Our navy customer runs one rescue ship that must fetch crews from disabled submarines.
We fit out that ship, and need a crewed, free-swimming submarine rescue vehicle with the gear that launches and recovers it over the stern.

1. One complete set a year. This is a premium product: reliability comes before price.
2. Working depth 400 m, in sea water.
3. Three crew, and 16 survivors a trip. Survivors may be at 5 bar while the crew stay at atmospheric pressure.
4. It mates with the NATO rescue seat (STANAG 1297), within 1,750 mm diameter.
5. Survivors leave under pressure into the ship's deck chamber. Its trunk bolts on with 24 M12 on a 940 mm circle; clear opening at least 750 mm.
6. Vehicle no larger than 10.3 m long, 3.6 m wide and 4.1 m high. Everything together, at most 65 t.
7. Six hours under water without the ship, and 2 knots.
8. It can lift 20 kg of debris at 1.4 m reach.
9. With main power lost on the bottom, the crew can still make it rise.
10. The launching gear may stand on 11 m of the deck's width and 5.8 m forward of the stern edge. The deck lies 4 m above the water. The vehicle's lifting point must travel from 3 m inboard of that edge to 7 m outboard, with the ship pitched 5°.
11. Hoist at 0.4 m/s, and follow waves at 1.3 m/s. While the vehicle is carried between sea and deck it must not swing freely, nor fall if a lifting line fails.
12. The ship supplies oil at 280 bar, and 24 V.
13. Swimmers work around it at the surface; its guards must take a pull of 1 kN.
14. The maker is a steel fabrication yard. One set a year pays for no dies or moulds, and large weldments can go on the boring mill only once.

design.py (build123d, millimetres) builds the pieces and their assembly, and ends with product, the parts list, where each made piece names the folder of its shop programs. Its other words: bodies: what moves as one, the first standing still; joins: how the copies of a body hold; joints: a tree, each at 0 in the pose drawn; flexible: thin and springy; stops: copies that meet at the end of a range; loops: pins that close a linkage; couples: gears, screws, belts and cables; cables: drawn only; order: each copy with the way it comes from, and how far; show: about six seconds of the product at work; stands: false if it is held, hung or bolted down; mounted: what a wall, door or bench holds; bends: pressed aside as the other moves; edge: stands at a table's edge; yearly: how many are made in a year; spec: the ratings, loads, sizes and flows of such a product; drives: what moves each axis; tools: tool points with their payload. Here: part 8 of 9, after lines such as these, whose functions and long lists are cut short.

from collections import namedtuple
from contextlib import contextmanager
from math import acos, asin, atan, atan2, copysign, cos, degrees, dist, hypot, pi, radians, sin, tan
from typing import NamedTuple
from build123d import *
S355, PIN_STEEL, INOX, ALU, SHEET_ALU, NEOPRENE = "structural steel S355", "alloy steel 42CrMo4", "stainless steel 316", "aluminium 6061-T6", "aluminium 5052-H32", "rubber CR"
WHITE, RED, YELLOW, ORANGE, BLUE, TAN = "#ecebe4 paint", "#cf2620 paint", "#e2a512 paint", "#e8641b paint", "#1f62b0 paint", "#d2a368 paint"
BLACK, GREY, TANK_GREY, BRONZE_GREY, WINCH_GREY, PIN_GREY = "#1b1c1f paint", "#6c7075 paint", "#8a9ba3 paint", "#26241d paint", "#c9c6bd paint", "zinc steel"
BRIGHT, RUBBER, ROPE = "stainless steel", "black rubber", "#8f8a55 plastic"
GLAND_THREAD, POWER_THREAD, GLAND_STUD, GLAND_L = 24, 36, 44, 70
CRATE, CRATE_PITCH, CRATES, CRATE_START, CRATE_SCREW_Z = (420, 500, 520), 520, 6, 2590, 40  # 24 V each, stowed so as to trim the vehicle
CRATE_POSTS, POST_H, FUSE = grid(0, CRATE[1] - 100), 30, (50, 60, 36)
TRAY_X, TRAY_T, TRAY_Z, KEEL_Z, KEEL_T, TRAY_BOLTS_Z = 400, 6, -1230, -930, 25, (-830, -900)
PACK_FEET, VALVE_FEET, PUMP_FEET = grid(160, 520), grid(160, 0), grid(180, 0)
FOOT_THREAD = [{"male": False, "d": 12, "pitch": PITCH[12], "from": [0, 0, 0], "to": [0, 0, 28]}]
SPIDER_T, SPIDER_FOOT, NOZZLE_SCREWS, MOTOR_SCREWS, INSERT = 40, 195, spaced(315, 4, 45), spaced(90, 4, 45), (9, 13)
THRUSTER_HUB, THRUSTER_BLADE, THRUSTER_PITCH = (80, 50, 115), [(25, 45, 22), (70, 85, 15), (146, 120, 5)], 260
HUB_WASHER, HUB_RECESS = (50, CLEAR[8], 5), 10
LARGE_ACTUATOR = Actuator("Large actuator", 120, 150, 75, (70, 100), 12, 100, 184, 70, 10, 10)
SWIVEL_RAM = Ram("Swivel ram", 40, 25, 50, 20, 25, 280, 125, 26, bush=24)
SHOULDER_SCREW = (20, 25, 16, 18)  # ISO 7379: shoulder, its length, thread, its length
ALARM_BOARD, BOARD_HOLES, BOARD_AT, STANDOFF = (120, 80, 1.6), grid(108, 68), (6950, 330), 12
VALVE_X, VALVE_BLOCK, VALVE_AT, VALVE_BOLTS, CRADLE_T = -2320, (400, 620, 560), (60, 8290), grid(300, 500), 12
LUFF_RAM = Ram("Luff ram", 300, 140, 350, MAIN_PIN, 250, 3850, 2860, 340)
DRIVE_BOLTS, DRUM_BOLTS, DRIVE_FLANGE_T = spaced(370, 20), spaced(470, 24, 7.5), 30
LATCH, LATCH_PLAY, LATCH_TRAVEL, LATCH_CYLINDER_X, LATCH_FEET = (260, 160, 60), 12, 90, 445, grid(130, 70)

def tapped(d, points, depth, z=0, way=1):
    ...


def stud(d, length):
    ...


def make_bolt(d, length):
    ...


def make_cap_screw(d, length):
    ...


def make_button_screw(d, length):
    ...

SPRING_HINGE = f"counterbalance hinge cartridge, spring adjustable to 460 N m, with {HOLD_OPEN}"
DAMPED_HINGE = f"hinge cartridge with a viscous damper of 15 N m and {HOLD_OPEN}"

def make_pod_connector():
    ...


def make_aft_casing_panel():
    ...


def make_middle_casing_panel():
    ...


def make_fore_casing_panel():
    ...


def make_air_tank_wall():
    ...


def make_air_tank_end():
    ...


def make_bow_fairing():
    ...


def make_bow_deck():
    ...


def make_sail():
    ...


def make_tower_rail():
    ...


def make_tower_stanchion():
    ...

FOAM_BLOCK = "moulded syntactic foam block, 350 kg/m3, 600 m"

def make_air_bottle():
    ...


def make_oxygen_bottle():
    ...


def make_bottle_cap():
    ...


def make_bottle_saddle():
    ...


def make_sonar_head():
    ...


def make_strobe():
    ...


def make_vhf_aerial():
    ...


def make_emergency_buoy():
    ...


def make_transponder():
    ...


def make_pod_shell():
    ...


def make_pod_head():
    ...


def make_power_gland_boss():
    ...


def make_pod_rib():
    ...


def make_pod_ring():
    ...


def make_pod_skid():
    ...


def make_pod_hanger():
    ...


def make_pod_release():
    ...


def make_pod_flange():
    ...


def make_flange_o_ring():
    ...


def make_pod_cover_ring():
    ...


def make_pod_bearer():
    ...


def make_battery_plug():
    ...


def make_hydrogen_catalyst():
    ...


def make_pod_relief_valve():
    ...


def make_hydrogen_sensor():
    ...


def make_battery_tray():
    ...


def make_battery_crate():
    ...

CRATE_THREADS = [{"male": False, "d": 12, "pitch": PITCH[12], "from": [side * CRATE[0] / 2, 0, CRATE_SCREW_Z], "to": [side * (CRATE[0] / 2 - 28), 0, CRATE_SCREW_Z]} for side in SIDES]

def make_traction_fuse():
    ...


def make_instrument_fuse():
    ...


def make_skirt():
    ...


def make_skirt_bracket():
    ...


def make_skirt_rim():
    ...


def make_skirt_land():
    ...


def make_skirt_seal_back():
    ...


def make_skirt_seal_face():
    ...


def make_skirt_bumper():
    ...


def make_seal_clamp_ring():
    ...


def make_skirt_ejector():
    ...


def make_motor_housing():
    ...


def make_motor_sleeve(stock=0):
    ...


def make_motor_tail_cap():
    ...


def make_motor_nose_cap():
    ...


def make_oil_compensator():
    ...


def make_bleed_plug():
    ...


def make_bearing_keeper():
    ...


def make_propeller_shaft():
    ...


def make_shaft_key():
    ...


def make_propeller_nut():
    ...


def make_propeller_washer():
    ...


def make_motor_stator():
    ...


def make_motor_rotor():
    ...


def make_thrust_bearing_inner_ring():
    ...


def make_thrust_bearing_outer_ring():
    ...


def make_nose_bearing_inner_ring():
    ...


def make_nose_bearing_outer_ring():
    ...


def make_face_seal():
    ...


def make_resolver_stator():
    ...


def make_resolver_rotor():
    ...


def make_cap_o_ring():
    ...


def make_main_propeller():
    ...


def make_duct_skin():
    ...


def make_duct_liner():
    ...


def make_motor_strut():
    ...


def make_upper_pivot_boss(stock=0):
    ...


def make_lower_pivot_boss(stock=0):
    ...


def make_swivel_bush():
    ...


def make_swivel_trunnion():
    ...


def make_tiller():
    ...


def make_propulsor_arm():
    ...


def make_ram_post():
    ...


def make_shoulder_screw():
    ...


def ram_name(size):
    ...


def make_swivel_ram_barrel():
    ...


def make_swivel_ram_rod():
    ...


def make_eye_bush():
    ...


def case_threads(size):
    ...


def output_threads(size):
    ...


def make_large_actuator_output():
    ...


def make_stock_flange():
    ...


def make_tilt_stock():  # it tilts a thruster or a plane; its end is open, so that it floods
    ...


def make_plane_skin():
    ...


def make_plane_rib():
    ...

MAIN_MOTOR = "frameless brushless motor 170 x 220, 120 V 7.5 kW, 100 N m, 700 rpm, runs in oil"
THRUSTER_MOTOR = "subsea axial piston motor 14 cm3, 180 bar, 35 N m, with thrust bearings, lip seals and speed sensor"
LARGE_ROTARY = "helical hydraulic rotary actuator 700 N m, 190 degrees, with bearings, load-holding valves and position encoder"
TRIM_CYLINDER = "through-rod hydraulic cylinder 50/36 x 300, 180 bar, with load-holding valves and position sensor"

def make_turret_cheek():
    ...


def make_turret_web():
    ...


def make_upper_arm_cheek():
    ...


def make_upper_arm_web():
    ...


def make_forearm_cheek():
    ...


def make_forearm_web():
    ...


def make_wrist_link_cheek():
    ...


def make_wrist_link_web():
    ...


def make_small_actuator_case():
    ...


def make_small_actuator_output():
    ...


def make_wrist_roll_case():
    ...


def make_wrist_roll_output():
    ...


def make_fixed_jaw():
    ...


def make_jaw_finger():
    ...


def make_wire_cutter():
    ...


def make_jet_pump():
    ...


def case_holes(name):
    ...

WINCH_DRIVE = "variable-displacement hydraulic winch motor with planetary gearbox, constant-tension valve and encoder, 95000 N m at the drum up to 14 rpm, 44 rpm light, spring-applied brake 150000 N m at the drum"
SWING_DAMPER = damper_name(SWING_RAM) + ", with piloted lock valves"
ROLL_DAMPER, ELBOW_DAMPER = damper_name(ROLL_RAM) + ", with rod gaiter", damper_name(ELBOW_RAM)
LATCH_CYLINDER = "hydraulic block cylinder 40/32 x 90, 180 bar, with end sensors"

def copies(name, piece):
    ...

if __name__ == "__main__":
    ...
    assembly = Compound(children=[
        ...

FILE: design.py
        *copies("Large actuator output", make_large_actuator_output()),  # Large actuator output
        *copies("Propulsor arm", make_propulsor_arm()),  # Propulsor arm
        *copies("Ram post", make_ram_post()),  # Ram post
        *copies("Bolt M16x50", make_bolt(16, 50)),  # Bolt M16x50
        *copies("Duct skin", make_duct_skin()),  # Duct skin
        *copies("Duct liner", make_duct_liner()),  # Duct liner
        *copies("Motor housing", make_motor_housing()),  # Motor housing
        *copies("Motor sleeve", make_motor_sleeve()),  # Motor sleeve
        *copies("Motor strut", make_motor_strut()),  # Motor strut
        *copies("Upper pivot boss", make_upper_pivot_boss()),  # Upper pivot boss
        *copies("Lower pivot boss", make_lower_pivot_boss()),  # Lower pivot boss
        *copies("Tiller", make_tiller()),  # Tiller
        *copies("Swivel bush", make_swivel_bush()),  # Swivel bush
        *copies("Motor stator", make_motor_stator()),  # Motor stator
        *copies("Propeller shaft", make_propeller_shaft()),  # Propeller shaft
        *copies("Bearing keeper", make_bearing_keeper()),  # Bearing keeper
        *copies("Thrust bearing outer ring", make_thrust_bearing_outer_ring()),  # Thrust bearing outer ring
        *copies("Thrust bearing inner ring", make_thrust_bearing_inner_ring()),  # Thrust bearing inner ring
        *copies("Motor tail cap", make_motor_tail_cap()),  # Motor tail cap
        *copies("Face seal", make_face_seal()),  # Face seal
        *copies("Cap O-ring", make_cap_o_ring()),  # Cap O-ring
        *copies("Motor rotor", make_motor_rotor()),  # Motor rotor
        *copies("Cap screw M6x25", make_cap_screw(6, 25)),  # Cap screw M6x25
        *copies("Nose bearing outer ring", make_nose_bearing_outer_ring()),  # Nose bearing outer ring
        *copies("Nose bearing inner ring", make_nose_bearing_inner_ring()),  # Nose bearing inner ring
        *copies("Resolver rotor", make_resolver_rotor()),  # Resolver rotor
        *copies("Motor nose cap", make_motor_nose_cap()),  # Motor nose cap
        *copies("Bleed plug", make_bleed_plug()),  # Bleed plug
        *copies("Oil compensator", make_oil_compensator()),  # Oil compensator
        *copies("Resolver stator", make_resolver_stator()),  # Resolver stator
        *copies("Shaft key", make_shaft_key()),  # Shaft key
        *copies("Main propeller", make_main_propeller()),  # Main propeller
        *copies("Propeller washer", make_propeller_washer()),  # Propeller washer
        *copies("Propeller nut", make_propeller_nut()),  # Propeller nut
        *copies("Swivel trunnion", make_swivel_trunnion()),  # Swivel trunnion
        *copies("Swivel ram barrel", make_swivel_ram_barrel()),  # Swivel ram barrel
        *copies("Swivel ram rod", make_swivel_ram_rod()),  # Swivel ram rod
        *copies("Eye bush", make_eye_bush()),  # Eye bush
        *copies("Shoulder screw", make_shoulder_screw()),  # Shoulder screw
        *copies("Stock flange", make_stock_flange()),  # Stock flange
        *copies("Plane rib", make_plane_rib()),  # Plane rib
        *copies("Plane skin", make_plane_skin()),  # Plane skin
        *copies("Cap screw M10x35", make_cap_screw(10, 35)),  # Cap screw M10x35
        *copies("Pod shell", make_pod_shell()),  # Pod shell
        *copies("Pod bearer", make_pod_bearer()),  # Pod bearer
        *copies("Pod ring", make_pod_ring()),  # Pod ring
        *copies("Pod rib", make_pod_rib()),  # Pod rib
        *copies("Pod hanger", make_pod_hanger()),  # Pod hanger
        *copies("Pod skid", make_pod_skid()),  # Pod skid
        *copies("Pod head", make_pod_head()),  # Pod head
        *copies("Power gland boss", make_power_gland_boss()),  # Power gland boss
        *copies("Pod connector", make_pod_connector()),  # Pod connector
        *copies("Pod flange", make_pod_flange()),  # Pod flange
        *copies("Battery tray", make_battery_tray()),  # Battery tray
        *copies("Battery crate", make_battery_crate()),  # Battery crate
        *copies("Traction fuse", make_traction_fuse()),  # Traction fuse
        *copies("Instrument fuse", make_instrument_fuse()),  # Instrument fuse
        *copies("Battery plug", make_battery_plug()),  # Battery plug
        *copies("Hydrogen catalyst", make_hydrogen_catalyst()),  # Hydrogen catalyst
        *copies("Hydrogen sensor", make_hydrogen_sensor()),  # Hydrogen sensor
        *copies("Pod relief valve", make_pod_relief_valve()),  # Pod relief valve
        *copies("Flange O-ring", make_flange_o_ring()),  # Flange O-ring
        *copies("Pod cover ring", make_pod_cover_ring()),  # Pod cover ring
        *copies("Pod release", make_pod_release()),  # Pod release
        *copies("Oxygen bottle", make_oxygen_bottle()),  # Oxygen bottle
        *copies("Bottle cap", make_bottle_cap()),  # Bottle cap
        *copies("Skirt", make_skirt()),  # Skirt
        *copies("Skirt bracket", make_skirt_bracket()),  # Skirt bracket
        *copies("Skirt rim", make_skirt_rim()),  # Skirt rim
        *copies("Skirt land", make_skirt_land()),  # Skirt land
        *copies("Skirt ejector", make_skirt_ejector()),  # Skirt ejector
        *copies("Skirt bumper", make_skirt_bumper()),  # Skirt bumper
        *copies("Skirt seal back", make_skirt_seal_back()),  # Skirt seal back
        *copies("Skirt seal face", make_skirt_seal_face()),  # Skirt seal face
        *copies("Seal clamp ring", make_seal_clamp_ring()),  # Seal clamp ring
        *copies("Button screw M8x30", make_button_screw(8, 30)),  # Button screw M8x30
        *copies("Aft casing panel", make_aft_casing_panel()),  # Aft casing panel
        *copies("Bottle saddle", make_bottle_saddle()),  # Bottle saddle
        *copies("Transponder", make_transponder()),  # Transponder
        *copies("Strobe", make_strobe()),  # Strobe
        *copies("Emergency buoy", make_emergency_buoy()),  # Emergency buoy
        *copies("Middle casing panel", make_middle_casing_panel()),  # Middle casing panel
        *copies("VHF aerial", make_vhf_aerial()),  # VHF aerial
        *copies("Fore casing panel", make_fore_casing_panel()),  # Fore casing panel
        *copies("Air tank wall", make_air_tank_wall()),  # Air tank wall
        *copies("Air tank end", make_air_tank_end()),  # Air tank end
        *copies("Sail", make_sail()),  # Sail
        *copies("Tower stanchion", make_tower_stanchion()),  # Tower stanchion
        *copies("Tower rail", make_tower_rail()),  # Tower rail
        *copies("Air bottle", make_air_bottle()),  # Air bottle
        *copies("Tilt stock", make_tilt_stock()),  # Tilt stock
        *copies("Bow deck", make_bow_deck()),  # Bow deck
        *copies("Bow fairing", make_bow_fairing()),  # Bow fairing
        *copies("Sonar head", make_sonar_head()),  # Sonar head
        *copies("Turret web", make_turret_web()),  # Turret web
        *copies("Turret cheek", make_turret_cheek()),  # Turret cheek
        *copies("Upper arm web", make_upper_arm_web()),  # Upper arm web
        *copies("Upper arm cheek", make_upper_arm_cheek()),  # Upper arm cheek
        *copies("Forearm web", make_forearm_web()),  # Forearm web
        *copies("Forearm cheek", make_forearm_cheek()),  # Forearm cheek
        *copies("Small actuator case", make_small_actuator_case()),  # Small actuator case
        *copies("Small actuator output", make_small_actuator_output()),  # Small actuator output
        *copies("Wrist link web", make_wrist_link_web()),  # Wrist link web
        *copies("Wrist link cheek", make_wrist_link_cheek()),  # Wrist link cheek
        *copies("Wrist roll case", make_wrist_roll_case()),  # Wrist roll case
        *copies("Wrist roll output", make_wrist_roll_output()),  # Wrist roll output
        *copies("Fixed jaw", make_fixed_jaw()),  # Fixed jaw
        *copies("Jaw finger", make_jaw_finger()),  # Jaw finger
        *copies("Wire cutter", make_wire_cutter()),  # Wire cutter
        *copies("Jet pump", make_jet_pump()),  # Jet pump
    ])

product = {
    "name": "Submarine rescue vehicle in its launch frame",
    "yearly": 1,
    # Stainless screws are A4-80; the launch frame's M20 and M24 bolts are class 10.9, zinc-flake coated.
    "pieces": {
        "Foundation sole": {"folder": "foundation_sole", "material": S355, "finish": YELLOW},
        "Foundation diaphragm": {"folder": "foundation_diaphragm", "material": S355, "finish": YELLOW},
        "Foundation web": {"folder": "foundation_web", "material": S355, "finish": YELLOW},
        "Wing diaphragm": {"folder": "wing_diaphragm", "material": S355, "finish": YELLOW},
        "Wing web": {"folder": "wing_web", "material": S355, "finish": YELLOW},
        "Foundation top": {"folder": "foundation_top", "material": S355, "finish": YELLOW},
        "Hose manifold": {"bought": "hydraulic bulkhead manifold with eight quick couplings, 280 bar, and a 24 V control socket", "material": "steel", "finish": BLACK, "grams": 38000},
        "Post base": {"folder": "post_base", "material": S355, "finish": RED},
        "Post web": {"folder": "post_web", "material": S355, "finish": RED},
        "Starboard post cheek": {"folder": "starboard_post_cheek", "material": S355, "finish": RED},
        "Pivot cheek": {"folder": "pivot_cheek", "material": S355, "finish": RED},
        "Pad eye": {"folder": "pad_eye", "material": S355, "finish": RED},
        "Strut foot": {"folder": "strut_foot", "material": S355, "finish": RED},
        "Strut": {"folder": "strut", "material": S355, "finish": RED},
        "Strut gusset": {"folder": "strut_gusset", "material": S355, "finish": RED},
        "Shear chock": {"folder": "shear_chock", "material": S355, "finish": YELLOW},
        "Strut doubler": {"folder": "strut_doubler", "material": S355, "finish": RED},
        "Strut pin": {"folder": "strut_pin", "material": PIN_STEEL, "finish": PIN_GREY},
        "Bolt M12x35": {"bought": "ISO4017 M12x35", "material": INOX, "finish": BRIGHT},
        "Bolt M24x65": {"bought": "ISO4017 M24x65", "material": PIN_STEEL, "finish": PIN_GREY},
        "Lower leg face": {"folder": "lower_leg_face", "material": S355, "finish": RED},
        "Upper leg face": {"folder": "upper_leg_face", "material": S355, "finish": RED},
        "Lower outer leg side": {"folder": "lower_outer_leg_side", "material": S355, "finish": RED},
        "Lower inner leg side": {"folder": "lower_inner_leg_side", "material": S355, "finish": RED},
        "Upper outer leg side": {"folder": "upper_outer_leg_side", "material": S355, "finish": RED},
        "Upper inner leg side": {"folder": "upper_inner_leg_side", "material": S355, "finish": RED},
        "Leg diaphragm": {"folder": "leg_diaphragm", "material": S355, "finish": RED},
        "Leg foot": {"folder": "leg_foot", "material": S355, "finish": RED},
        "Beam stub": {"folder": "beam_stub", "material": S355, "finish": RED},
        "Beam end": {"folder": "beam_end", "material": S355, "finish": RED},
        "Stub flange": {"folder": "stub_flange", "material": S355, "finish": RED},
        "Lug box side": {"folder": "lug_box_side", "material": S355, "finish": RED},
        "Lug cheek": {"folder": "lug_cheek", "material": S355, "finish": RED},
        "Lug box roof": {"folder": "lug_box_roof", "material": S355, "finish": RED},
        "Pivot bush": {"bought": "graphite-plugged bronze bush 140 x 155 x 40", "material": "phosphor bronze", "finish": "bronze", "grams": 1200},
        "Pivot pin": {"folder": "pivot_pin", "material": PIN_STEEL, "finish": PIN_GREY},
        "Pipe bracket": {"folder": "pipe_bracket", "material": S355, "finish": RED},
        "Leg pipe": {"folder": "leg_pipe", "material": S355, "finish": RED},
        "Pipe clamp": {"bought": "heavy pipe clamp DIN 3015-2 for 34 mm pipe, with its weld plate and screws", "material": "steel", "finish": BLACK, "grams": 600},
        "Clinometer": {"bought": "curved-tube boom angle indicator, 110 degrees, for bonding", "material": ALU, "finish": TANK_GREY, "grams": 1300},
        "Crossbeam half": {"folder": "crossbeam_half", "material": S355, "finish": RED},
        "Valve cradle": {"folder": "valve_cradle", "material": S355, "finish": RED},
        "Cradle rung": {"folder": "cradle_rung", "material": S355, "finish": RED},
        "Floodlight bracket": {"folder": "floodlight_bracket", "material": S355, "finish": RED},
        "Brake hanger": {"folder": "brake_hanger", "material": S355, "finish": RED},
        "Frame hanger": {"folder": "frame_hanger", "material": S355, "finish": RED},
        "Winch bracket": {"folder": "winch_bracket", "material": S355, "finish": WINCH_GREY},
        "Beam flange": {"folder": "beam_flange", "material": S355, "finish": RED},
        "Bolt M20x70": {"bought": "ISO4017 M20x70", "material": PIN_STEEL, "finish": PIN_GREY},
        "Frame valve block": {"bought": "proportional valve block in a weather case, 6 sections, 280 bar, 24 V, with its drivers", "material": ALU, "finish": "#39443f paint", "grams": 140000, "threads": tapped(12, VALVE_BOLTS, 28) + tapped(12, VALVE_BOLTS, 28, VALVE_BLOCK[2], -1)},
        "Floodlight": {"bought": "marine LED floodlight 24 V 150 W, IP67", "material": ALU, "finish": TANK_GREY, "grams": 7500, "threads": FOOT_THREAD},
        "Luff ram barrel": {"bought": ram_name(LUFF_RAM), "material": "steel", "finish": WHITE, "grams": 970000},
        "Luff ram rod": {"bought": ram_name(LUFF_RAM), "material": "steel", "finish": "chrome", "grams": 610000},
        "Luff ram pin": {"folder": "luff_ram_pin", "material": PIN_STEEL, "finish": PIN_GREY},
        "Drum barrel": {"folder": "drum_barrel", "material": S355, "finish": WINCH_GREY},
        "Drum flange": {"folder": "drum_flange", "material": S355, "finish": WINCH_GREY},
        "Drum brake rim": {"folder": "drum_brake_rim", "material": S355, "finish": RED},
        "Drum end rim": {"folder": "drum_end_rim", "material": S355, "finish": WINCH_GREY},
        "Drum drive disc": {"folder": "drum_drive_disc", "material": S355, "finish": WINCH_GREY},
        "Lift rope coil": {"bought": "HMPE lift rope 68 mm, 3200 kN, 20 m", "material": "HDPE", "finish": "#8db8dc plastic", "grams": 53000},
        "Rope tail coil": {"bought": "jacketed HMPE rope tail 68 mm, 3200 kN, 12 m, ending in two matched soft eyes of 48 mm, 1600 kN each", "material": "HDPE", "finish": "#b8a23a plastic", "grams": 34000},
        "Brake band": {"folder": "brake_band", "material": S355, "finish": RED},
        "Band lug": {"folder": "band_lug", "material": S355, "finish": WINCH_GREY},
        "Brake lining": {"bought": "woven brake lining 280 x 10, friction 0.35 wet, cut from the roll", "material": "phenolic laminate", "finish": BLACK, "grams": 12000},
        "Brake cylinder": {"bought": "spring-applied pull cylinder 70 kN x 60, released by 180 bar, eye ends for 70 mm pins", "material": "steel", "finish": WINCH_GREY, "grams": 42000},
        "Winch drive case": {"bought": WINCH_DRIVE, "material": "steel", "finish": WINCH_GREY, "grams": 260000, "threads": tapped(24, DRIVE_BOLTS, 40)},
        "Winch drive hub": {"bought": WINCH_DRIVE, "material": "steel", "finish": WINCH_GREY, "grams": 240000},
        "Winch drive cheek": {"folder": "winch_drive_cheek", "material": S355, "finish": WINCH_GREY},
        "Winch accumulator": {"bought": "bladder accumulator 4 l, 330 bar, in its clamp", "material": "steel", "finish": RED, "grams": 14000, "threads": FOOT_THREAD},
        "Drum guard": {"folder": "drum_guard", "material": S355, "finish": WINCH_GREY},
        "Upper cross member": {"folder": "upper_cross_member", "material": S355, "finish": RED},
        "Inner brace": {"folder": "inner_brace", "material": S355, "finish": RED},
        "Outer brace": {"folder": "outer_brace", "material": S355, "finish": RED},
        "Upper chord": {"folder": "upper_chord", "material": S355, "finish": RED},
        "Knee brace": {"folder": "knee_brace", "material": S355, "finish": RED},
        "Chord tongue": {"folder": "chord_tongue", "material": S355, "finish": RED},
        "Elbow tongue": {"folder": "elbow_tongue", "material": "structural steel S690QL", "finish": RED},
        "Ram lug": {"folder": "ram_lug", "material": S355, "finish": RED},
        "Frame pin": {"folder": "frame_pin", "material": PIN_STEEL, "finish": "chrome"},
        "Swing ram barrel": {"bought": SWING_DAMPER, "material": "steel", "finish": WHITE, "grams": 62000},
        "Swing ram rod": {"bought": SWING_DAMPER, "material": "steel", "finish": "chrome", "grams": 55000},
        "Ram pin": {"folder": "ram_pin", "material": PIN_STEEL, "finish": "chrome"},
        "Circlip 40": {"bought": "external circlip DIN 471 40, stainless", "material": "stainless spring steel 301", "finish": BRIGHT, "flexible": True},
        "Elbow cross member": {"folder": "elbow_cross_member", "material": S355, "finish": RED},
        "Lower chord": {"folder": "lower_chord", "material": S355, "finish": RED},
        "Lower diagonal": {"folder": "lower_diagonal", "material": S355, "finish": RED},
        "Lower cross member": {"folder": "lower_cross_member", "material": S355, "finish": RED},
        "Head cheek": {"folder": "head_cheek", "material": S355, "finish": RED},
        "Head beam": {"folder": "head_beam", "material": S355, "finish": RED},
        "Head beam end": {"folder": "head_beam_end", "material": S355, "finish": RED},
        "Elbow fork": {"folder": "elbow_fork", "material": S355, "finish": RED},
        "Fork web": {"folder": "fork_web", "material": S355, "finish": RED},
        "Roll bracket": {"folder": "roll_bracket", "material": S355, "finish": RED},
        "Elbow ram barrel": {"bought": ELBOW_DAMPER, "material": "steel", "finish": WHITE, "grams": 21000},
        "Elbow ram rod": {"bought": ELBOW_DAMPER, "material": "steel", "finish": "chrome", "grams": 19000},
        "Head platform": {"folder": "head_platform", "material": S355, "finish": RED},
        "Latch guide": {"folder": "latch_guide", "material": S355, "finish": RED},
        "Head hanger": {"folder": "head_hanger", "material": S355, "finish": RED},
        "Fairlead": {"folder": "fairlead", "material": S355, "finish": RED},
        "Docking funnel": {"folder": "docking_funnel", "material": S355, "finish": RED},
        "Guide claw": {"folder": "guide_claw", "material": S355, "finish": RED},
        "Accumulator": {"bought": "bladder accumulator 6 l, 330 bar", "material": "steel", "finish": BLUE, "grams": 22000, "threads": FOOT_THREAD},
        "Bolt M12x55": {"bought": "ISO4017 M12x55", "material": INOX, "finish": BRIGHT},
        "Latch cylinder barrel": {"bought": LATCH_CYLINDER, "material": INOX, "finish": BRIGHT, "grams": 6500, "threads": tapped(12, LATCH_FEET, 28)},
        "Latch cylinder rod": {"bought": LATCH_CYLINDER, "material": INOX, "finish": "chrome", "grams": 1100, "threads": stud(24, 36)},
        "Latch bolt": {"folder": "latch_bolt", "material": S355, "finish": PIN_GREY},
        "Roll pin": {"folder": "roll_pin", "material": PIN_STEEL, "finish": "chrome"},
        "Frame bush": {"bought": "graphite-plugged bronze bush 70 x 80 x 30", "material": "phosphor bronze", "finish": "bronze", "grams": 290},
        "Roll ram barrel": {"bought": ROLL_DAMPER, "material": "steel", "finish": WHITE, "grams": 10000},
        "Roll ram rod": {"bought": ROLL_DAMPER, "material": "steel", "finish": "chrome", "grams": 8500},
        "Rod gaiter": {"bought": ROLL_DAMPER, "material": NEOPRENE, "finish": RUBBER, "grams": 250},
        "Aft shell": {"folder": "aft_shell", "material": S355, "finish": WHITE},
        "Skirt shell": {"folder": "skirt_shell", "material": S355, "finish": WHITE},
        "Frame flange": {"folder": "frame_flange", "material": S355, "finish": WHITE},
        "Frame web": {"folder": "frame_web", "material": S355, "finish": WHITE},
        "Floor bearer": {"folder": "floor_bearer", "material": S355, "finish": WHITE},
        "Ceiling hanger": {"folder": "ceiling_hanger", "material": S355, "finish": WHITE},
        "Skirt coaming": {"folder": "skirt_coaming", "material": S355, "finish": WHITE},
        "Small hatch seat": {"folder": "small_hatch_seat", "material": INOX, "finish": WHITE},
        "Small lug ring": {"folder": "small_lug_ring", "material": S355, "finish": WHITE},
        "Hinge block": {"folder": "hinge_block", "material": S355, "finish": WHITE},
        "Hinge stop": {"folder": "hinge_stop", "material": S355, "finish": WHITE},
        "Skirt flange": {"folder": "skirt_flange", "material": S355, "finish": WHITE},
        "Chamber flange": {"folder": "chamber_flange", "material": S355, "finish": WHITE},
        "Guide pin": {"folder": "guide_pin", "material": INOX, "finish": BRIGHT},
        "Stern head": {"folder": "stern_head", "material": S355, "finish": WHITE},
        "Stern coaming": {"folder": "stern_coaming", "material": S355, "finish": WHITE},
        "Stern hatch seat": {"folder": "stern_hatch_seat", "material": INOX, "finish": WHITE},
        "Stern lug ring": {"folder": "stern_lug_ring", "material": S355, "finish": WHITE},
        "Stern gusset": {"folder": "stern_gusset", "material": S355, "finish": WHITE},
        "Tow pad": {"folder": "tow_pad", "material": S355, "finish": "#d9cfae paint"},
        "Tow cheek": {"folder": "tow_cheek", "material": S355, "finish": "#d9cfae paint"},
        "Stern frame": {"folder": "stern_frame", "material": S355, "finish": WHITE},
        "Casing frame": {"folder": "casing_frame", "material": S355, "finish": WHITE},
        "Keel hanger": {"folder": "keel_hanger", "material": S355, "finish": GREY},
        "Lift saddle": {"folder": "lift_saddle", "material": S355, "finish": WHITE},
        "Lift plate": {"folder": "lift_plate", "material": S355, "finish": ORANGE},
        "Lift fitting": {"folder": "lift_fitting", "material": S355, "finish": ORANGE},
        "Lift eye": {"folder": "lift_eye", "material": S355, "finish": ORANGE},
        "Rope thimble": {"folder": "rope_thimble", "material": ALU, "finish": "aluminium"},
        "Lift pin": {"folder": "lift_pin", "material": PIN_STEEL, "finish": PIN_GREY},
        "Keeper screw": {"bought": "wing screw DIN 316 M10 x 25, on a lanyard", "material": INOX, "finish": BRIGHT, "grams": 60, "threads": stud(10, 25)},
        "Pod fork": {"folder": "pod_fork", "material": S355, "finish": GREY},
        "Outrigger": {"folder": "outrigger", "material": S355, "finish": WHITE},
        "Anode": {"bought": "zinc hull anode 110 x 60 with a steel M12 insert", "material": "zinc", "finish": "zinc steel", "grams": 3800, "threads": FOOT_THREAD},
        "Side tank shell": {"folder": "side_tank_shell", "material": S355, "finish": TANK_GREY},
        "Tank baffle": {"folder": "tank_baffle", "material": S355, "finish": TANK_GREY},
        "Side tank head": {"folder": "side_tank_head", "material": S355, "finish": TANK_GREY},
        "Gland boss": {"folder": "gland_boss", "material": S355, "finish": WHITE},
        "Dip tube": {"folder": "dip_tube", "material": S355, "finish": TANK_GREY},
        "Stern hoop half": {"folder": "stern_hoop_half", "material": S355, "finish": RED},
        "Side rail": {"folder": "side_rail", "material": S355, "finish": RED},
        "Starboard lower guard": {"folder": "starboard_lower_guard", "material": S355, "finish": RED},
        "Guard post": {"folder": "guard_post", "material": S355, "finish": RED},
        "Starboard upper guard": {"folder": "starboard_upper_guard", "material": S355, "finish": RED},
        "Port lower guard": {"folder": "port_lower_guard", "material": S355, "finish": RED},
        "Port upper guard": {"folder": "port_upper_guard", "material": S355, "finish": RED},
        "Flood valve": {"bought": "hydraulically worked three-way ball valve DN 20, 100 bar, with relief valve, M24 tail with face O-ring", "material": INOX, "finish": BRONZE_GREY, "grams": 2600, "threads": stud(GLAND_THREAD, 34)},
        "Stern lid rim": {"folder": "stern_lid_rim", "material": S355, "finish": BRONZE_GREY},
        "Stern lid dome": {"folder": "stern_lid_dome", "material": S355, "finish": BRONZE_GREY},
        "Lid boss": {"folder": "lid_boss", "material": INOX, "finish": BRONZE_GREY},
        "Tower lid boss": {"folder": "tower_lid_boss", "material": INOX, "finish": BRONZE_GREY},
        "Stern lid hoop": {"folder": "stern_lid_hoop", "material": S355, "finish": BRONZE_GREY},
        "Lid handle": {"folder": "lid_handle", "material": S355, "finish": BRONZE_GREY},
        "Window gasket": {"folder": "window_gasket", "material": NEOPRENE, "finish": RUBBER},
        "Hatch window": {"bought": "cast acrylic flat window 70 x 25, PVHO-1", "material": "acrylic", "finish": "clear", "grams": 115},
        "Window retainer": {"folder": "window_retainer", "material": INOX, "finish": BRIGHT},
        "Stern hatch seal": {"bought": "low-force twin-lip hatch seal 860 x 14 x 15, fabric-backed NBR, pressure-energised both ways, 60 bar across a gap of 1 mm", "material": "rubber NBR", "finish": RUBBER, "grams": 480},
        "Yoke hub": {"folder": "yoke_hub", "material": S355, "finish": GREY},
        "Yoke bush": {"bought": "water-lubricated polymer bush 110 x 115 x 60", "material": "acetal (POM)", "finish": "#e8e2c8 plastic", "grams": 75},
        "Stern yoke cheek": {"folder": "stern_yoke_cheek", "material": S355, "finish": GREY},
        "Trunnion cap": {"folder": "trunnion_cap", "material": INOX, "finish": BRIGHT},
        "Cap screw M8x20": {"bought": "ISO4762 M8x20", "material": INOX, "finish": BRIGHT},
        "Damped hinge case": {"bought": DAMPED_HINGE, "material": INOX, "finish": BRIGHT, "grams": 2100},
        "Damped hinge spindle": {"bought": DAMPED_HINGE, "material": INOX, "finish": BRIGHT, "grams": 950},
        "Cap screw M10x25": {"bought": "ISO4762 M10x25", "material": INOX, "finish": BRIGHT},
        "Small lid rim": {"folder": "small_lid_rim", "material": S355, "finish": BRONZE_GREY},
        "Small lid dome": {"folder": "small_lid_dome", "material": S355, "finish": BRONZE_GREY},
        "Small lid hoop": {"folder": "small_lid_hoop", "material": S355, "finish": BRONZE_GREY},
        "Small hatch seal": {"bought": "low-force twin-lip hatch seal 605 x 14 x 15, fabric-backed NBR, pressure-energised both ways, 60 bar across a gap of 1 mm", "material": "rubber NBR", "finish": RUBBER, "grams": 340},
        "Small yoke cheek": {"folder": "small_yoke_cheek", "material": S355, "finish": GREY},
        "Spring hinge case": {"bought": SPRING_HINGE, "material": INOX, "finish": BRIGHT, "grams": 6400},
        "Spring hinge spindle": {"bought": SPRING_HINGE, "material": INOX, "finish": BRIGHT, "grams": 950},
        "Ballast tank": {"folder": "ballast_tank", "material": INOX, "finish": BRIGHT},
        "Ballast tank end": {"folder": "ballast_tank_end", "material": INOX, "finish": BRIGHT},
        "Tank spigot": {"folder": "tank_spigot", "material": INOX, "finish": BRIGHT},
        "Floor plate": {"folder": "floor_plate", "material": INOX, "finish": BRIGHT},
        "Button screw M8x16": {"bought": "ISO7380 M8x16", "material": INOX, "finish": BRIGHT},
        "Leak probe": {"bought": "conductive leak probe with two stainless electrodes, 24 V", "material": "acetal (POM)", "finish": "#202020 plastic", "grams": 70, "threads": case_holes("Leak probe")},
        "Bench": {"folder": "bench", "material": SHEET_ALU, "finish": GREY},
        "Seat cushion": {"bought": "fire-retardant seat cushion with lap strap", "material": "foam", "finish": "#1f4f9e plastic", "grams": 900},
        "Ceiling tray": {"folder": "ceiling_tray", "material": SHEET_ALU, "finish": WHITE},
        "Scrubber": {"bought": "CO2 scrubber with 12 kg soda lime canister and 24 V 15 W fan", "material": INOX, "finish": BRIGHT, "grams": 19000, "threads": case_holes("Scrubber")},
        "Cockpit scrubber": {"bought": "CO2 scrubber with 4 kg soda lime canister and 24 V 10 W fan", "material": INOX, "finish": BRIGHT, "grams": 7500, "threads": case_holes("Cockpit scrubber")},
        "Extinguisher": {"bought": "hyperbaric foam extinguisher 3 l in its clip", "material": "steel", "finish": RED, "grams": 7000, "threads": case_holes("Extinguisher")},
        "Atmosphere monitor": {"bought": "O2, CO2 and pressure monitor with intercom, 24 V 5 W", "material": ALU, "finish": YELLOW, "grams": 1800, "threads": case_holes("Atmosphere monitor")},
        "Cabin lamp": {"bought": "hyperbaric LED cabin lamp 24 V 10 W", "material": ALU, "finish": WHITE, "grams": 900, "threads": case_holes("Cabin lamp")},
        "Breathing manifold": {"bought": "emergency breathing manifold, ten 1/8 NPT quick connectors, 1/2 NPT inlet, with masks", "material": INOX, "finish": BRIGHT, "grams": 9000, "threads": case_holes("Breathing manifold")},
        "Trim pump": {"bought": "reversible self-priming vane pump 24 V 150 W, 20 l/min, brushless, with shut-off valve", "material": "phosphor bronze", "finish": BLUE, "grams": 5500, "threads": case_holes("Trim pump")},
        "Outer hull seal": {"bought": "O-ring 1575 x 7, NBR 70", "material": "rubber NBR", "finish": RUBBER, "grams": 240},
        "Middle hull seal": {"bought": "O-ring 1530 x 7, NBR 70", "material": "rubber NBR", "finish": RUBBER, "grams": 230},
        "Inner hull seal": {"bought": "O-ring 1425 x 7, NBR 70", "material": "rubber NBR", "finish": RUBBER, "grams": 215},
        "Bulkhead": {"folder": "bulkhead", "material": S355, "finish": WHITE},
        "Bulkhead coaming": {"folder": "bulkhead_coaming", "material": S355, "finish": WHITE},
        "Penetrator": {"bought": "subsea hull penetrator M24 with face O-ring and keyed plugs, 600 m", "material": INOX, "finish": RUBBER, "grams": 520, "threads": stud(GLAND_THREAD, GLAND_STUD)},
        "Power penetrator": {"bought": "subsea power penetrator M36 x 2, four 50 mm2 poles of 200 A, with face O-ring and keyed plugs, 600 m", "material": INOX, "finish": RUBBER, "grams": 1100, "threads": stud(POWER_THREAD, GLAND_STUD)},
        "Bulkhead valve": {"bought": "hand-worked ball valve DN 20, 100 bar, M24 tail with face O-ring", "material": INOX, "finish": BRIGHT, "grams": 1800, "threads": stud(GLAND_THREAD, 34)},
        "Equalising valve": {"bought": "hand-worked equalising and vent valve DN 15, 100 bar, with differential pressure gauge, M24 tail with face O-ring", "material": INOX, "finish": BRIGHT, "grams": 1100, "threads": stud(GLAND_THREAD, 34)},
        "Hull stop valve": {"bought": "hull stop valve DN 6 for gas or oil, 300 bar, oxygen-clean, hand-worked from inside, M24 tail with face O-ring", "material": INOX, "finish": BRIGHT, "grams": 850, "threads": stud(GLAND_THREAD, 34)},
        "Command shell": {"folder": "command_shell", "material": S355, "finish": WHITE},
        "Monitor arch": {"folder": "monitor_arch", "material": S355, "finish": WHITE},
        "Tower bearer": {"folder": "tower_bearer", "material": S355, "finish": WHITE},
        "Command flange": {"folder": "command_flange", "material": S355, "finish": WHITE},
        "Tower coaming": {"folder": "tower_coaming", "material": S355, "finish": WHITE},

        "Tower collar": {"folder": "tower_collar", "material": S355, "finish": WHITE},
        "Bow head": {"folder": "bow_head", "material": S355, "finish": WHITE},
        "Viewport seat": {"folder": "viewport_seat", "material": S355, "finish": WHITE},
        "Bow frame": {"folder": "bow_frame", "material": S355, "finish": WHITE},
        "Foam hanger": {"folder": "foam_hanger", "material": S355, "finish": GREY},
        "Foam rod": {"folder": "foam_rod", "material": INOX, "finish": BRIGHT},
        "Penetrator seat": {"folder": "penetrator_seat", "material": S355, "finish": WHITE},
        "Plane bracket": {"folder": "plane_bracket", "material": S355, "finish": WHITE},
        "Guard arm": {"folder": "guard_arm", "material": S355, "finish": WHITE},
        "Starboard plane guard": {"folder": "starboard_plane_guard", "material": S355, "finish": RED},
        "Port plane guard": {"folder": "port_plane_guard", "material": S355, "finish": RED},
        "Bow bumper": {"folder": "bow_bumper", "material": S355, "finish": RED},
        "Bow post": {"folder": "bow_post", "material": S355, "finish": RED},
        "Bow guard": {"folder": "bow_guard", "material": S355, "finish": RED},
        "Bow shelf": {"folder": "bow_shelf", "material": S355, "finish": GREY},
        "Arm upright": {"folder": "arm_upright", "material": S355, "finish": GREY},
        "Tower yoke cheek": {"folder": "tower_yoke_cheek", "material": S355, "finish": GREY},
        "Penetrator gasket": {"folder": "penetrator_gasket", "material": NEOPRENE, "finish": RUBBER},
        "Penetrator plate": {"folder": "penetrator_plate", "material": INOX, "finish": BRIGHT},
        "Monitor": {"bought": "12 inch video monitor, 24 V 15 W", "material": ALU, "finish": BLACK, "grams": 2200, "threads": case_holes("Monitor")},
        "Starboard console": {"folder": "starboard_console", "material": SHEET_ALU, "finish": GREY},
        "Motor drive": {"bought": "twin variable speed drive 120 V DC, 80 A (160 A peak) with resolver input for a propulsor, and 160 A for a power pack", "material": ALU, "finish": GREY, "grams": 18000, "threads": case_holes("Motor drive")},
        "Contactor box": {"bought": "two 120 V 400 A traction contactors with 24 V coils, fuses and insulation monitor", "material": ALU, "finish": GREY, "grams": 12000, "threads": case_holes("Contactor box")},
        "Emergency battery": {"bought": "sealed lead-acid battery 12 V 65 Ah in a bracket", "material": "lead", "finish": "#30343a plastic", "grams": 21000, "threads": case_holes("Emergency battery")},
        "Gas panel": {"bought": "oxygen and air panel with gauges, flowmeters and valves", "material": INOX, "finish": BRIGHT, "grams": 9000, "threads": case_holes("Gas panel")},
        "Hand pump": {"bought": "emergency hydraulic hand pump 200 bar with release valves", "material": INOX, "finish": RED, "grams": 7000, "threads": case_holes("Hand pump")},
        "Stop button": {"bought": "emergency stop station, latching mushroom, 2 NC 24 V 6 A", "material": "ABS", "finish": "#d8b21c plastic", "grams": 250, "threads": case_holes("Stop button")},
        "Joystick": {"bought": "three-axis Hall joystick, 24 V", "material": "ABS", "finish": "#202020 plastic", "grams": 450, "threads": case_holes("Joystick")},
        "Board standoff": {"bought": "hexagon standoff M3 x 12, tapped through", "material": "brass", "finish": "brass", "grams": 2, "threads": tapped(3, [(0, 0)], STANDOFF)},
        "Cap screw M3x8": {"bought": "ISO4762 M3x8", "material": INOX, "finish": BRIGHT},
        "Alarm board": {"folder": "alarm_board", "material": "FR4", "finish": "#1d6b3a plastic"},
        "Port console": {"folder": "port_console", "material": SHEET_ALU, "finish": GREY},
        "Control computer": {"bought": "autopilot, sonar processor and valve controller, 24 V 60 W", "material": ALU, "finish": BLACK, "grams": 4000, "threads": case_holes("Control computer")},
        "Gyro": {"bought": "fibre-optic gyro compass and motion sensor, 24 V 15 W", "material": ALU, "finish": BLUE, "grams": 4500, "threads": case_holes("Gyro")},
        "Switch panel": {"bought": "24 V distribution panel with 24 breaker switches", "material": ALU, "finish": BLACK, "grams": 4000, "threads": case_holes("Switch panel")},
        "Sonar display": {"bought": "sonar and telephone display, 24 V 25 W", "material": ALU, "finish": BLACK, "grams": 3000, "threads": case_holes("Sonar display")},
        "Pilot couch": {"bought": "fire-retardant pilot's mattress", "material": "foam", "finish": "#1f4f9e plastic", "grams": 5500},
        "Crew seat": {"bought": "fire-retardant crew seat pad", "material": "foam", "finish": "#1f4f9e plastic", "grams": 2500},
        "Bolt M20x120": {"bought": "ISO4017 M20x120", "material": INOX, "finish": BRIGHT},
        "Viewport gasket": {"folder": "viewport_gasket", "material": NEOPRENE, "finish": RUBBER},
        "Viewport spacer": {"folder": "viewport_spacer", "material": S355, "finish": WHITE},
        "Viewport dome": {"bought": "cast acrylic flanged dome viewport 630 bore, PVHO-1, 400 m", "material": "acrylic", "finish": "clear", "grams": 42000},
        "Viewport cushion": {"folder": "viewport_cushion", "material": NEOPRENE, "finish": RUBBER},
        "Viewport retainer": {"folder": "viewport_retainer", "material": INOX, "finish": BRIGHT},
        "Bolt M12x90": {"bought": "ISO4017 M12x90", "material": INOX, "finish": BRIGHT},
        "Machinery tray": {"folder": "machinery_tray", "material": SHEET_ALU, "finish": WHITE},
        "Tray end": {"folder": "tray_end", "material": SHEET_ALU, "finish": WHITE},
        "Pinger locator": {"bought": "pinger locator hydrophone 9 to 45 kHz, 24 V", "material": ALU, "finish": TANK_GREY, "grams": 2400, "threads": FOOT_THREAD},
        "Junction box": {"bought": "oil-filled subsea junction box with eleven keyed connectors, 24 V", "material": ALU, "finish": BLACK, "grams": 3800, "threads": FOOT_THREAD},
        "Bolt M12x20": {"bought": "ISO4017 M12x20", "material": INOX, "finish": BRIGHT},
        "Doppler log": {"bought": "Doppler velocity log and altimeter 600 kHz, 24 V 12 W", "material": ALU, "finish": BLUE, "grams": 6500, "threads": FOOT_THREAD},
        "Telephone transducer": {"bought": "underwater telephone transducer 10/27 kHz", "material": "rubber CR", "finish": RUBBER, "grams": 2600, "threads": FOOT_THREAD},
        "Power pack": {"bought": "subsea hydraulic power pack 120 V 15 kW, 45 l/min at 180 bar, motor and pump in a compensated reservoir", "material": ALU, "finish": GREY, "grams": 125000, "threads": tapped(12, PACK_FEET, 28)},
        "Valve pack": {"bought": "oil-filled proportional valve pack, 8 stations, 24 V, with its drivers", "material": ALU, "finish": BLACK, "grams": 17000, "threads": tapped(12, VALVE_FEET, 28)},
        "Ballast pump": {"bought": "hydraulically driven reversible sea-water piston pump 30 l/min, 60 bar, with sea strainer and two service ports", "material": "phosphor bronze", "finish": "bronze", "grams": 26000, "threads": tapped(12, PUMP_FEET, 28)},
        "Trim tray": {"folder": "trim_tray", "material": SHEET_ALU, "finish": WHITE},
        "Lamp": {"bought": "subsea LED flood lamp 24 V 60 W, 1000 m", "material": ALU, "finish": BLACK, "grams": 1900, "threads": FOOT_THREAD},
        "Camera": {"bought": "subsea colour camera 24 V 5 W, 1000 m", "material": ALU, "finish": BLACK, "grams": 1500, "threads": FOOT_THREAD},
        "Trim weight": {"folder": "trim_weight", "material": S355, "finish": GREY},
        "Trim bush": {"bought": "flanged polymer slide bush 40 E10 x 44 x 40", "material": "acetal (POM)", "finish": "#e8e2c8 plastic", "grams": 18},
        "Trim cylinder rod": {"bought": TRIM_CYLINDER, "material": INOX, "finish": "chrome", "grams": 6800, "threads": tapped(12, [(0, 0)], 32, TRAY_X, -1) + tapped(12, [(0, 0)], 32, -TRAY_X)},
        "Trim cylinder barrel": {"bought": TRIM_CYLINDER, "material": INOX, "finish": BRIGHT, "grams": 8500},
        "Trim rail": {"folder": "trim_rail", "material": INOX, "finish": BRIGHT},
        "Thruster stay": {"folder": "thruster_stay", "material": S355, "finish": WHITE},
        "Stay web": {"folder": "stay_web", "material": S355, "finish": WHITE},
        "Thruster spider": {"folder": "thruster_spider", "material": ALU, "finish": YELLOW},
        "Thruster motor": {"bought": THRUSTER_MOTOR, "material": ALU, "finish": YELLOW, "grams": 7800, "threads": tapped(8, MOTOR_SCREWS, 20, -SPIDER_T / 2, -1)},
        "Thruster motor shaft": {"bought": THRUSTER_MOTOR, "material": INOX, "finish": BRIGHT, "grams": 2600, "threads": tapped(8, [(0, 0)], 20, THRUSTER_HUB[2] - HUB_RECESS, -1)},
        "Cap screw M8x55": {"bought": "ISO4762 M8x55", "material": INOX, "finish": BRIGHT},
        "Thruster nozzle": {"folder": "thruster_nozzle", "material": "PA12", "finish": "#1f5fae plastic"},
        "Nozzle insert": {"bought": "INSERT M8x13", "material": "brass C360", "finish": "brass"},
        "Thruster propeller": {"folder": "thruster_propeller", "material": "PA12", "finish": "#202020 plastic"},
        "Hub washer": {"folder": "hub_washer", "material": INOX, "finish": BRIGHT},
        "Buoyancy block": {"bought": FOAM_BLOCK, "material": "foam", "finish": "#e8b820 paint", "grams": 90000},
        "Keel buoyancy block": {"bought": FOAM_BLOCK + ", skinned, with two lined bores", "material": "foam", "finish": WHITE, "grams": 142000},
        "Large actuator case": {"bought": LARGE_ROTARY, "material": ALU, "finish": BLACK, "grams": 8200, "threads": case_threads(LARGE_ACTUATOR)},
        "Large actuator output": {"bought": LARGE_ROTARY, "material": INOX, "finish": BRIGHT, "grams": 4800, "threads": output_threads(LARGE_ACTUATOR)},
        "Propulsor arm": {"folder": "propulsor_arm", "material": ALU, "finish": BLACK},
        "Ram post": {"folder": "ram_post", "material": ALU, "finish": BLACK},
        "Bolt M16x50": {"bought": "ISO4017 M16x50", "material": INOX, "finish": BRIGHT},
        "Duct skin": {"folder": "duct_skin", "material": SHEET_ALU, "finish": TAN},
        "Duct liner": {"folder": "duct_liner", "material": SHEET_ALU, "finish": TAN},
        "Motor housing": {"folder": "motor_housing", "material": ALU, "finish": GREY},
        "Motor sleeve": {"folder": "motor_sleeve", "material": ALU, "finish": BLACK},
        "Motor strut": {"folder": "motor_strut", "material": ALU, "finish": BLACK},
        "Upper pivot boss": {"folder": "upper_pivot_boss", "material": ALU, "finish": BLACK},
        "Lower pivot boss": {"folder": "lower_pivot_boss", "material": ALU, "finish": TANK_GREY},
        "Tiller": {"folder": "tiller", "material": ALU, "finish": BLACK},
        "Swivel bush": {"bought": "flanged polymer bush 40 x 44 x 40", "material": "acetal (POM)", "finish": "#e8e2c8 plastic", "grams": 18},
        "Motor stator": {"bought": MAIN_MOTOR, "material": "electrical steel M270-35A", "finish": "copper", "grams": 17500},
        "Propeller shaft": {"folder": "propeller_shaft", "material": INOX, "finish": BRIGHT},
        "Bearing keeper": {"folder": "bearing_keeper", "material": INOX, "finish": BRIGHT},
        "Thrust bearing outer ring": {"bought": "paired angular-contact ball bearings 7208 B DB, 40 x 80 x 36", "material": "steel", "finish": "steel", "grams": 440},
        "Thrust bearing inner ring": {"bought": "paired angular-contact ball bearings 7208 B DB, 40 x 80 x 36", "material": "steel", "finish": "steel", "grams": 300},
        "Motor tail cap": {"folder": "motor_tail_cap", "material": ALU, "finish": GREY},
        "Face seal": {"bought": "mechanical face seal 40 x 62 x 20, silicon carbide, NBR cup", "material": "rubber NBR", "finish": RUBBER, "grams": 130},
        "Cap O-ring": {"bought": "ORING 165x3", "material": "rubber NBR", "finish": RUBBER},
        "Motor rotor": {"bought": MAIN_MOTOR, "material": "steel", "finish": "steel", "grams": 13500},
        "Cap screw M6x25": {"bought": "ISO4762 M6x25", "material": INOX, "finish": BRIGHT},
        "Nose bearing outer ring": {"bought": "ball bearing 6206, 30 x 62 x 16", "material": "steel", "finish": "steel", "grams": 120},
        "Nose bearing inner ring": {"bought": "ball bearing 6206, 30 x 62 x 16", "material": "steel", "finish": "steel", "grams": 80},
        "Resolver rotor": {"bought": "frameless resolver, size 21", "material": "steel", "finish": "steel", "grams": 90},
        "Motor nose cap": {"folder": "motor_nose_cap", "material": ALU, "finish": GREY},
        "Bleed plug": {"bought": "hexagon socket plug M24 with face O-ring", "material": INOX, "finish": BRIGHT, "grams": 85, "threads": stud(GLAND_THREAD, 16)},
        "Oil compensator": {"bought": "spring-loaded oil pressure compensator 0.15 l, 0.5 bar over the sea, with filling nipple, M24 tail with face O-ring", "material": INOX, "finish": BLACK, "grams": 900, "threads": stud(GLAND_THREAD, 20)},
        "Resolver stator": {"bought": "frameless resolver, size 21", "material": "steel", "finish": "copper", "grams": 170},
        "Shaft key": {"bought": "parallel key DIN 6885 A 10 x 8 x 60, stainless", "material": INOX, "finish": BRIGHT, "grams": 36},
        "Main propeller": {"folder": "main_propeller", "material": "phosphor bronze", "finish": "#45484f paint"},
        "Propeller washer": {"folder": "propeller_washer", "material": INOX, "finish": BRIGHT},
        "Propeller nut": {"bought": "ISO7040 M24", "material": INOX, "finish": BRIGHT},
        "Swivel trunnion": {"folder": "swivel_trunnion", "material": INOX, "finish": BRIGHT},
        "Swivel ram barrel": {"bought": ram_name(SWIVEL_RAM), "material": INOX, "finish": WHITE, "grams": 2100},
        "Swivel ram rod": {"bought": ram_name(SWIVEL_RAM), "material": INOX, "finish": "chrome", "grams": 1200},
        "Eye bush": {"bought": "graphite-plugged bronze bush 20 x 24 x 25", "material": "phosphor bronze", "finish": "bronze", "grams": 30},
        "Shoulder screw": {"bought": "shoulder screw ISO 7379 20 x 25, M16, stainless", "material": INOX, "finish": BRIGHT, "grams": 160, "threads": stud(*SHOULDER_SCREW[2:])},
        "Stock flange": {"folder": "stock_flange", "material": INOX, "finish": BRIGHT},
        "Plane rib": {"folder": "plane_rib", "material": INOX, "finish": WHITE},
        "Plane skin": {"folder": "plane_skin", "material": INOX, "finish": WHITE},
        "Cap screw M10x35": {"bought": "ISO4762 M10x35", "material": INOX, "finish": BRIGHT},
        "Pod shell": {"folder": "pod_shell", "material": S355, "finish": WHITE},
        "Pod bearer": {"folder": "pod_bearer", "material": S355, "finish": WHITE},
        "Pod ring": {"folder": "pod_ring", "material": S355, "finish": WHITE},
        "Pod rib": {"folder": "pod_rib", "material": S355, "finish": WHITE},
        "Pod hanger": {"folder": "pod_hanger", "material": S355, "finish": WHITE},
        "Pod skid": {"folder": "pod_skid", "material": S355, "finish": BLACK},
        "Pod head": {"folder": "pod_head", "material": S355, "finish": WHITE},
        "Power gland boss": {"folder": "power_gland_boss", "material": S355, "finish": WHITE},
        "Pod connector": {"bought": "subsea pull-away connector M36 x 2, four 50 mm2 poles of 200 A, parts at 300 N, rated open-faced to 600 m", "material": INOX, "finish": RUBBER, "grams": 1100, "threads": stud(POWER_THREAD, GLAND_STUD)},
        "Pod flange": {"folder": "pod_flange", "material": S355, "finish": WHITE},
        "Battery tray": {"folder": "battery_tray", "material": INOX, "finish": BRIGHT},
        "Battery crate": {"bought": "lead-acid traction battery 24 V 460 Ah, twelve 4 PzV cells in a crate", "material": "lead", "finish": "#30343a plastic", "grams": 345000, "threads": CRATE_THREADS + tapped(10, CRATE_POSTS, 22, CRATE[2] + POST_H, -1)},
        "Traction fuse": {"bought": "terminal fuse 150 V DC 400 A in an insulated holder, M10 stud", "material": "copper", "finish": "#b02a20 plastic", "grams": 350, "threads": stud(10, 15)},
        "Instrument fuse": {"bought": "terminal fuse 58 V DC 80 A in an insulated holder, M10 stud", "material": "copper", "finish": "#d8b21c plastic", "grams": 300, "threads": stud(10, 15)},
        "Battery plug": {"bought": "touch-proof battery plug and socket with pull handle, 150 V, two poles of 320 A, two of 80 A and three pilot contacts", "material": "ABS", "finish": "#b02a20 plastic", "grams": 1400, "threads": case_holes("Battery plug")},
        "Hydrogen catalyst": {"bought": "palladium hydrogen recombiner cartridge, 20 l/h, with flame arrester", "material": INOX, "finish": BRIGHT, "grams": 1500, "threads": case_holes("Hydrogen catalyst")},
        "Hydrogen sensor": {"bought": "intrinsically safe hydrogen sensor, 0 to 4%, with alarm contact, 24 V, in a blind M24 plug with face O-ring, 600 m", "material": INOX, "finish": BRIGHT, "grams": 260, "threads": stud(GLAND_THREAD, GLAND_STUD)},
        "Pod relief valve": {"bought": "subsea housing relief valve, opens at 0.1 bar, tight against 60 bar outside, M24 tail with face O-ring", "material": INOX, "finish": BRIGHT, "grams": 320, "threads": stud(GLAND_THREAD, 20)},
        "Flange O-ring": {"bought": "O-ring 720 x 10, NBR 70", "material": "rubber NBR", "finish": RUBBER, "grams": 220},
        "Pod cover ring": {"folder": "pod_cover_ring", "material": S355, "finish": WHITE},
        "Pod release": {"bought": "hydraulic pin puller 40 x 80, 200 bar, worked by the hand pump", "material": INOX, "finish": BRIGHT, "grams": 6200},
        "Oxygen bottle": {"bought": "seamless gas cylinder 45 l, 200 bar, with valve, oxygen", "material": "alloy steel 42CrMo4", "finish": WHITE, "grams": 52000},
        "Bottle cap": {"folder": "bottle_cap", "material": SHEET_ALU, "finish": BLACK},
        "Skirt": {"folder": "skirt", "material": S355, "finish": WHITE},
        "Skirt bracket": {"folder": "skirt_bracket", "material": S355, "finish": WHITE},
        "Skirt rim": {"folder": "skirt_rim", "material": S355, "finish": BLACK},
        "Skirt land": {"folder": "skirt_land", "material": S355, "finish": BLACK},
        "Skirt ejector": {"bought": "water jet ejector with check valve DN 20, M24 tail with face O-ring", "material": INOX, "finish": BRONZE_GREY, "grams": 2400, "threads": stud(GLAND_THREAD, 34)},
        "Skirt bumper": {"folder": "skirt_bumper", "material": NEOPRENE, "finish": RUBBER},
        "Skirt seal back": {"folder": "skirt_seal_back", "material": NEOPRENE, "finish": RUBBER},
        "Skirt seal face": {"folder": "skirt_seal_face", "material": NEOPRENE, "finish": RUBBER},
        "Seal clamp ring": {"folder": "seal_clamp_ring", "material": INOX, "finish": BRIGHT},
        "Button screw M8x30": {"bought": "ISO7380 M8x30", "material": INOX, "finish": BRIGHT},
        "Aft casing panel": {"folder": "aft_casing_panel", "material": SHEET_ALU, "finish": WHITE},
        "Bottle saddle": {"folder": "bottle_saddle", "material": SHEET_ALU, "finish": WHITE},
        "Transponder": {"bought": "acoustic tracking transponder, self-contained, 1000 m", "material": ALU, "finish": WHITE, "grams": 3500, "threads": FOOT_THREAD},
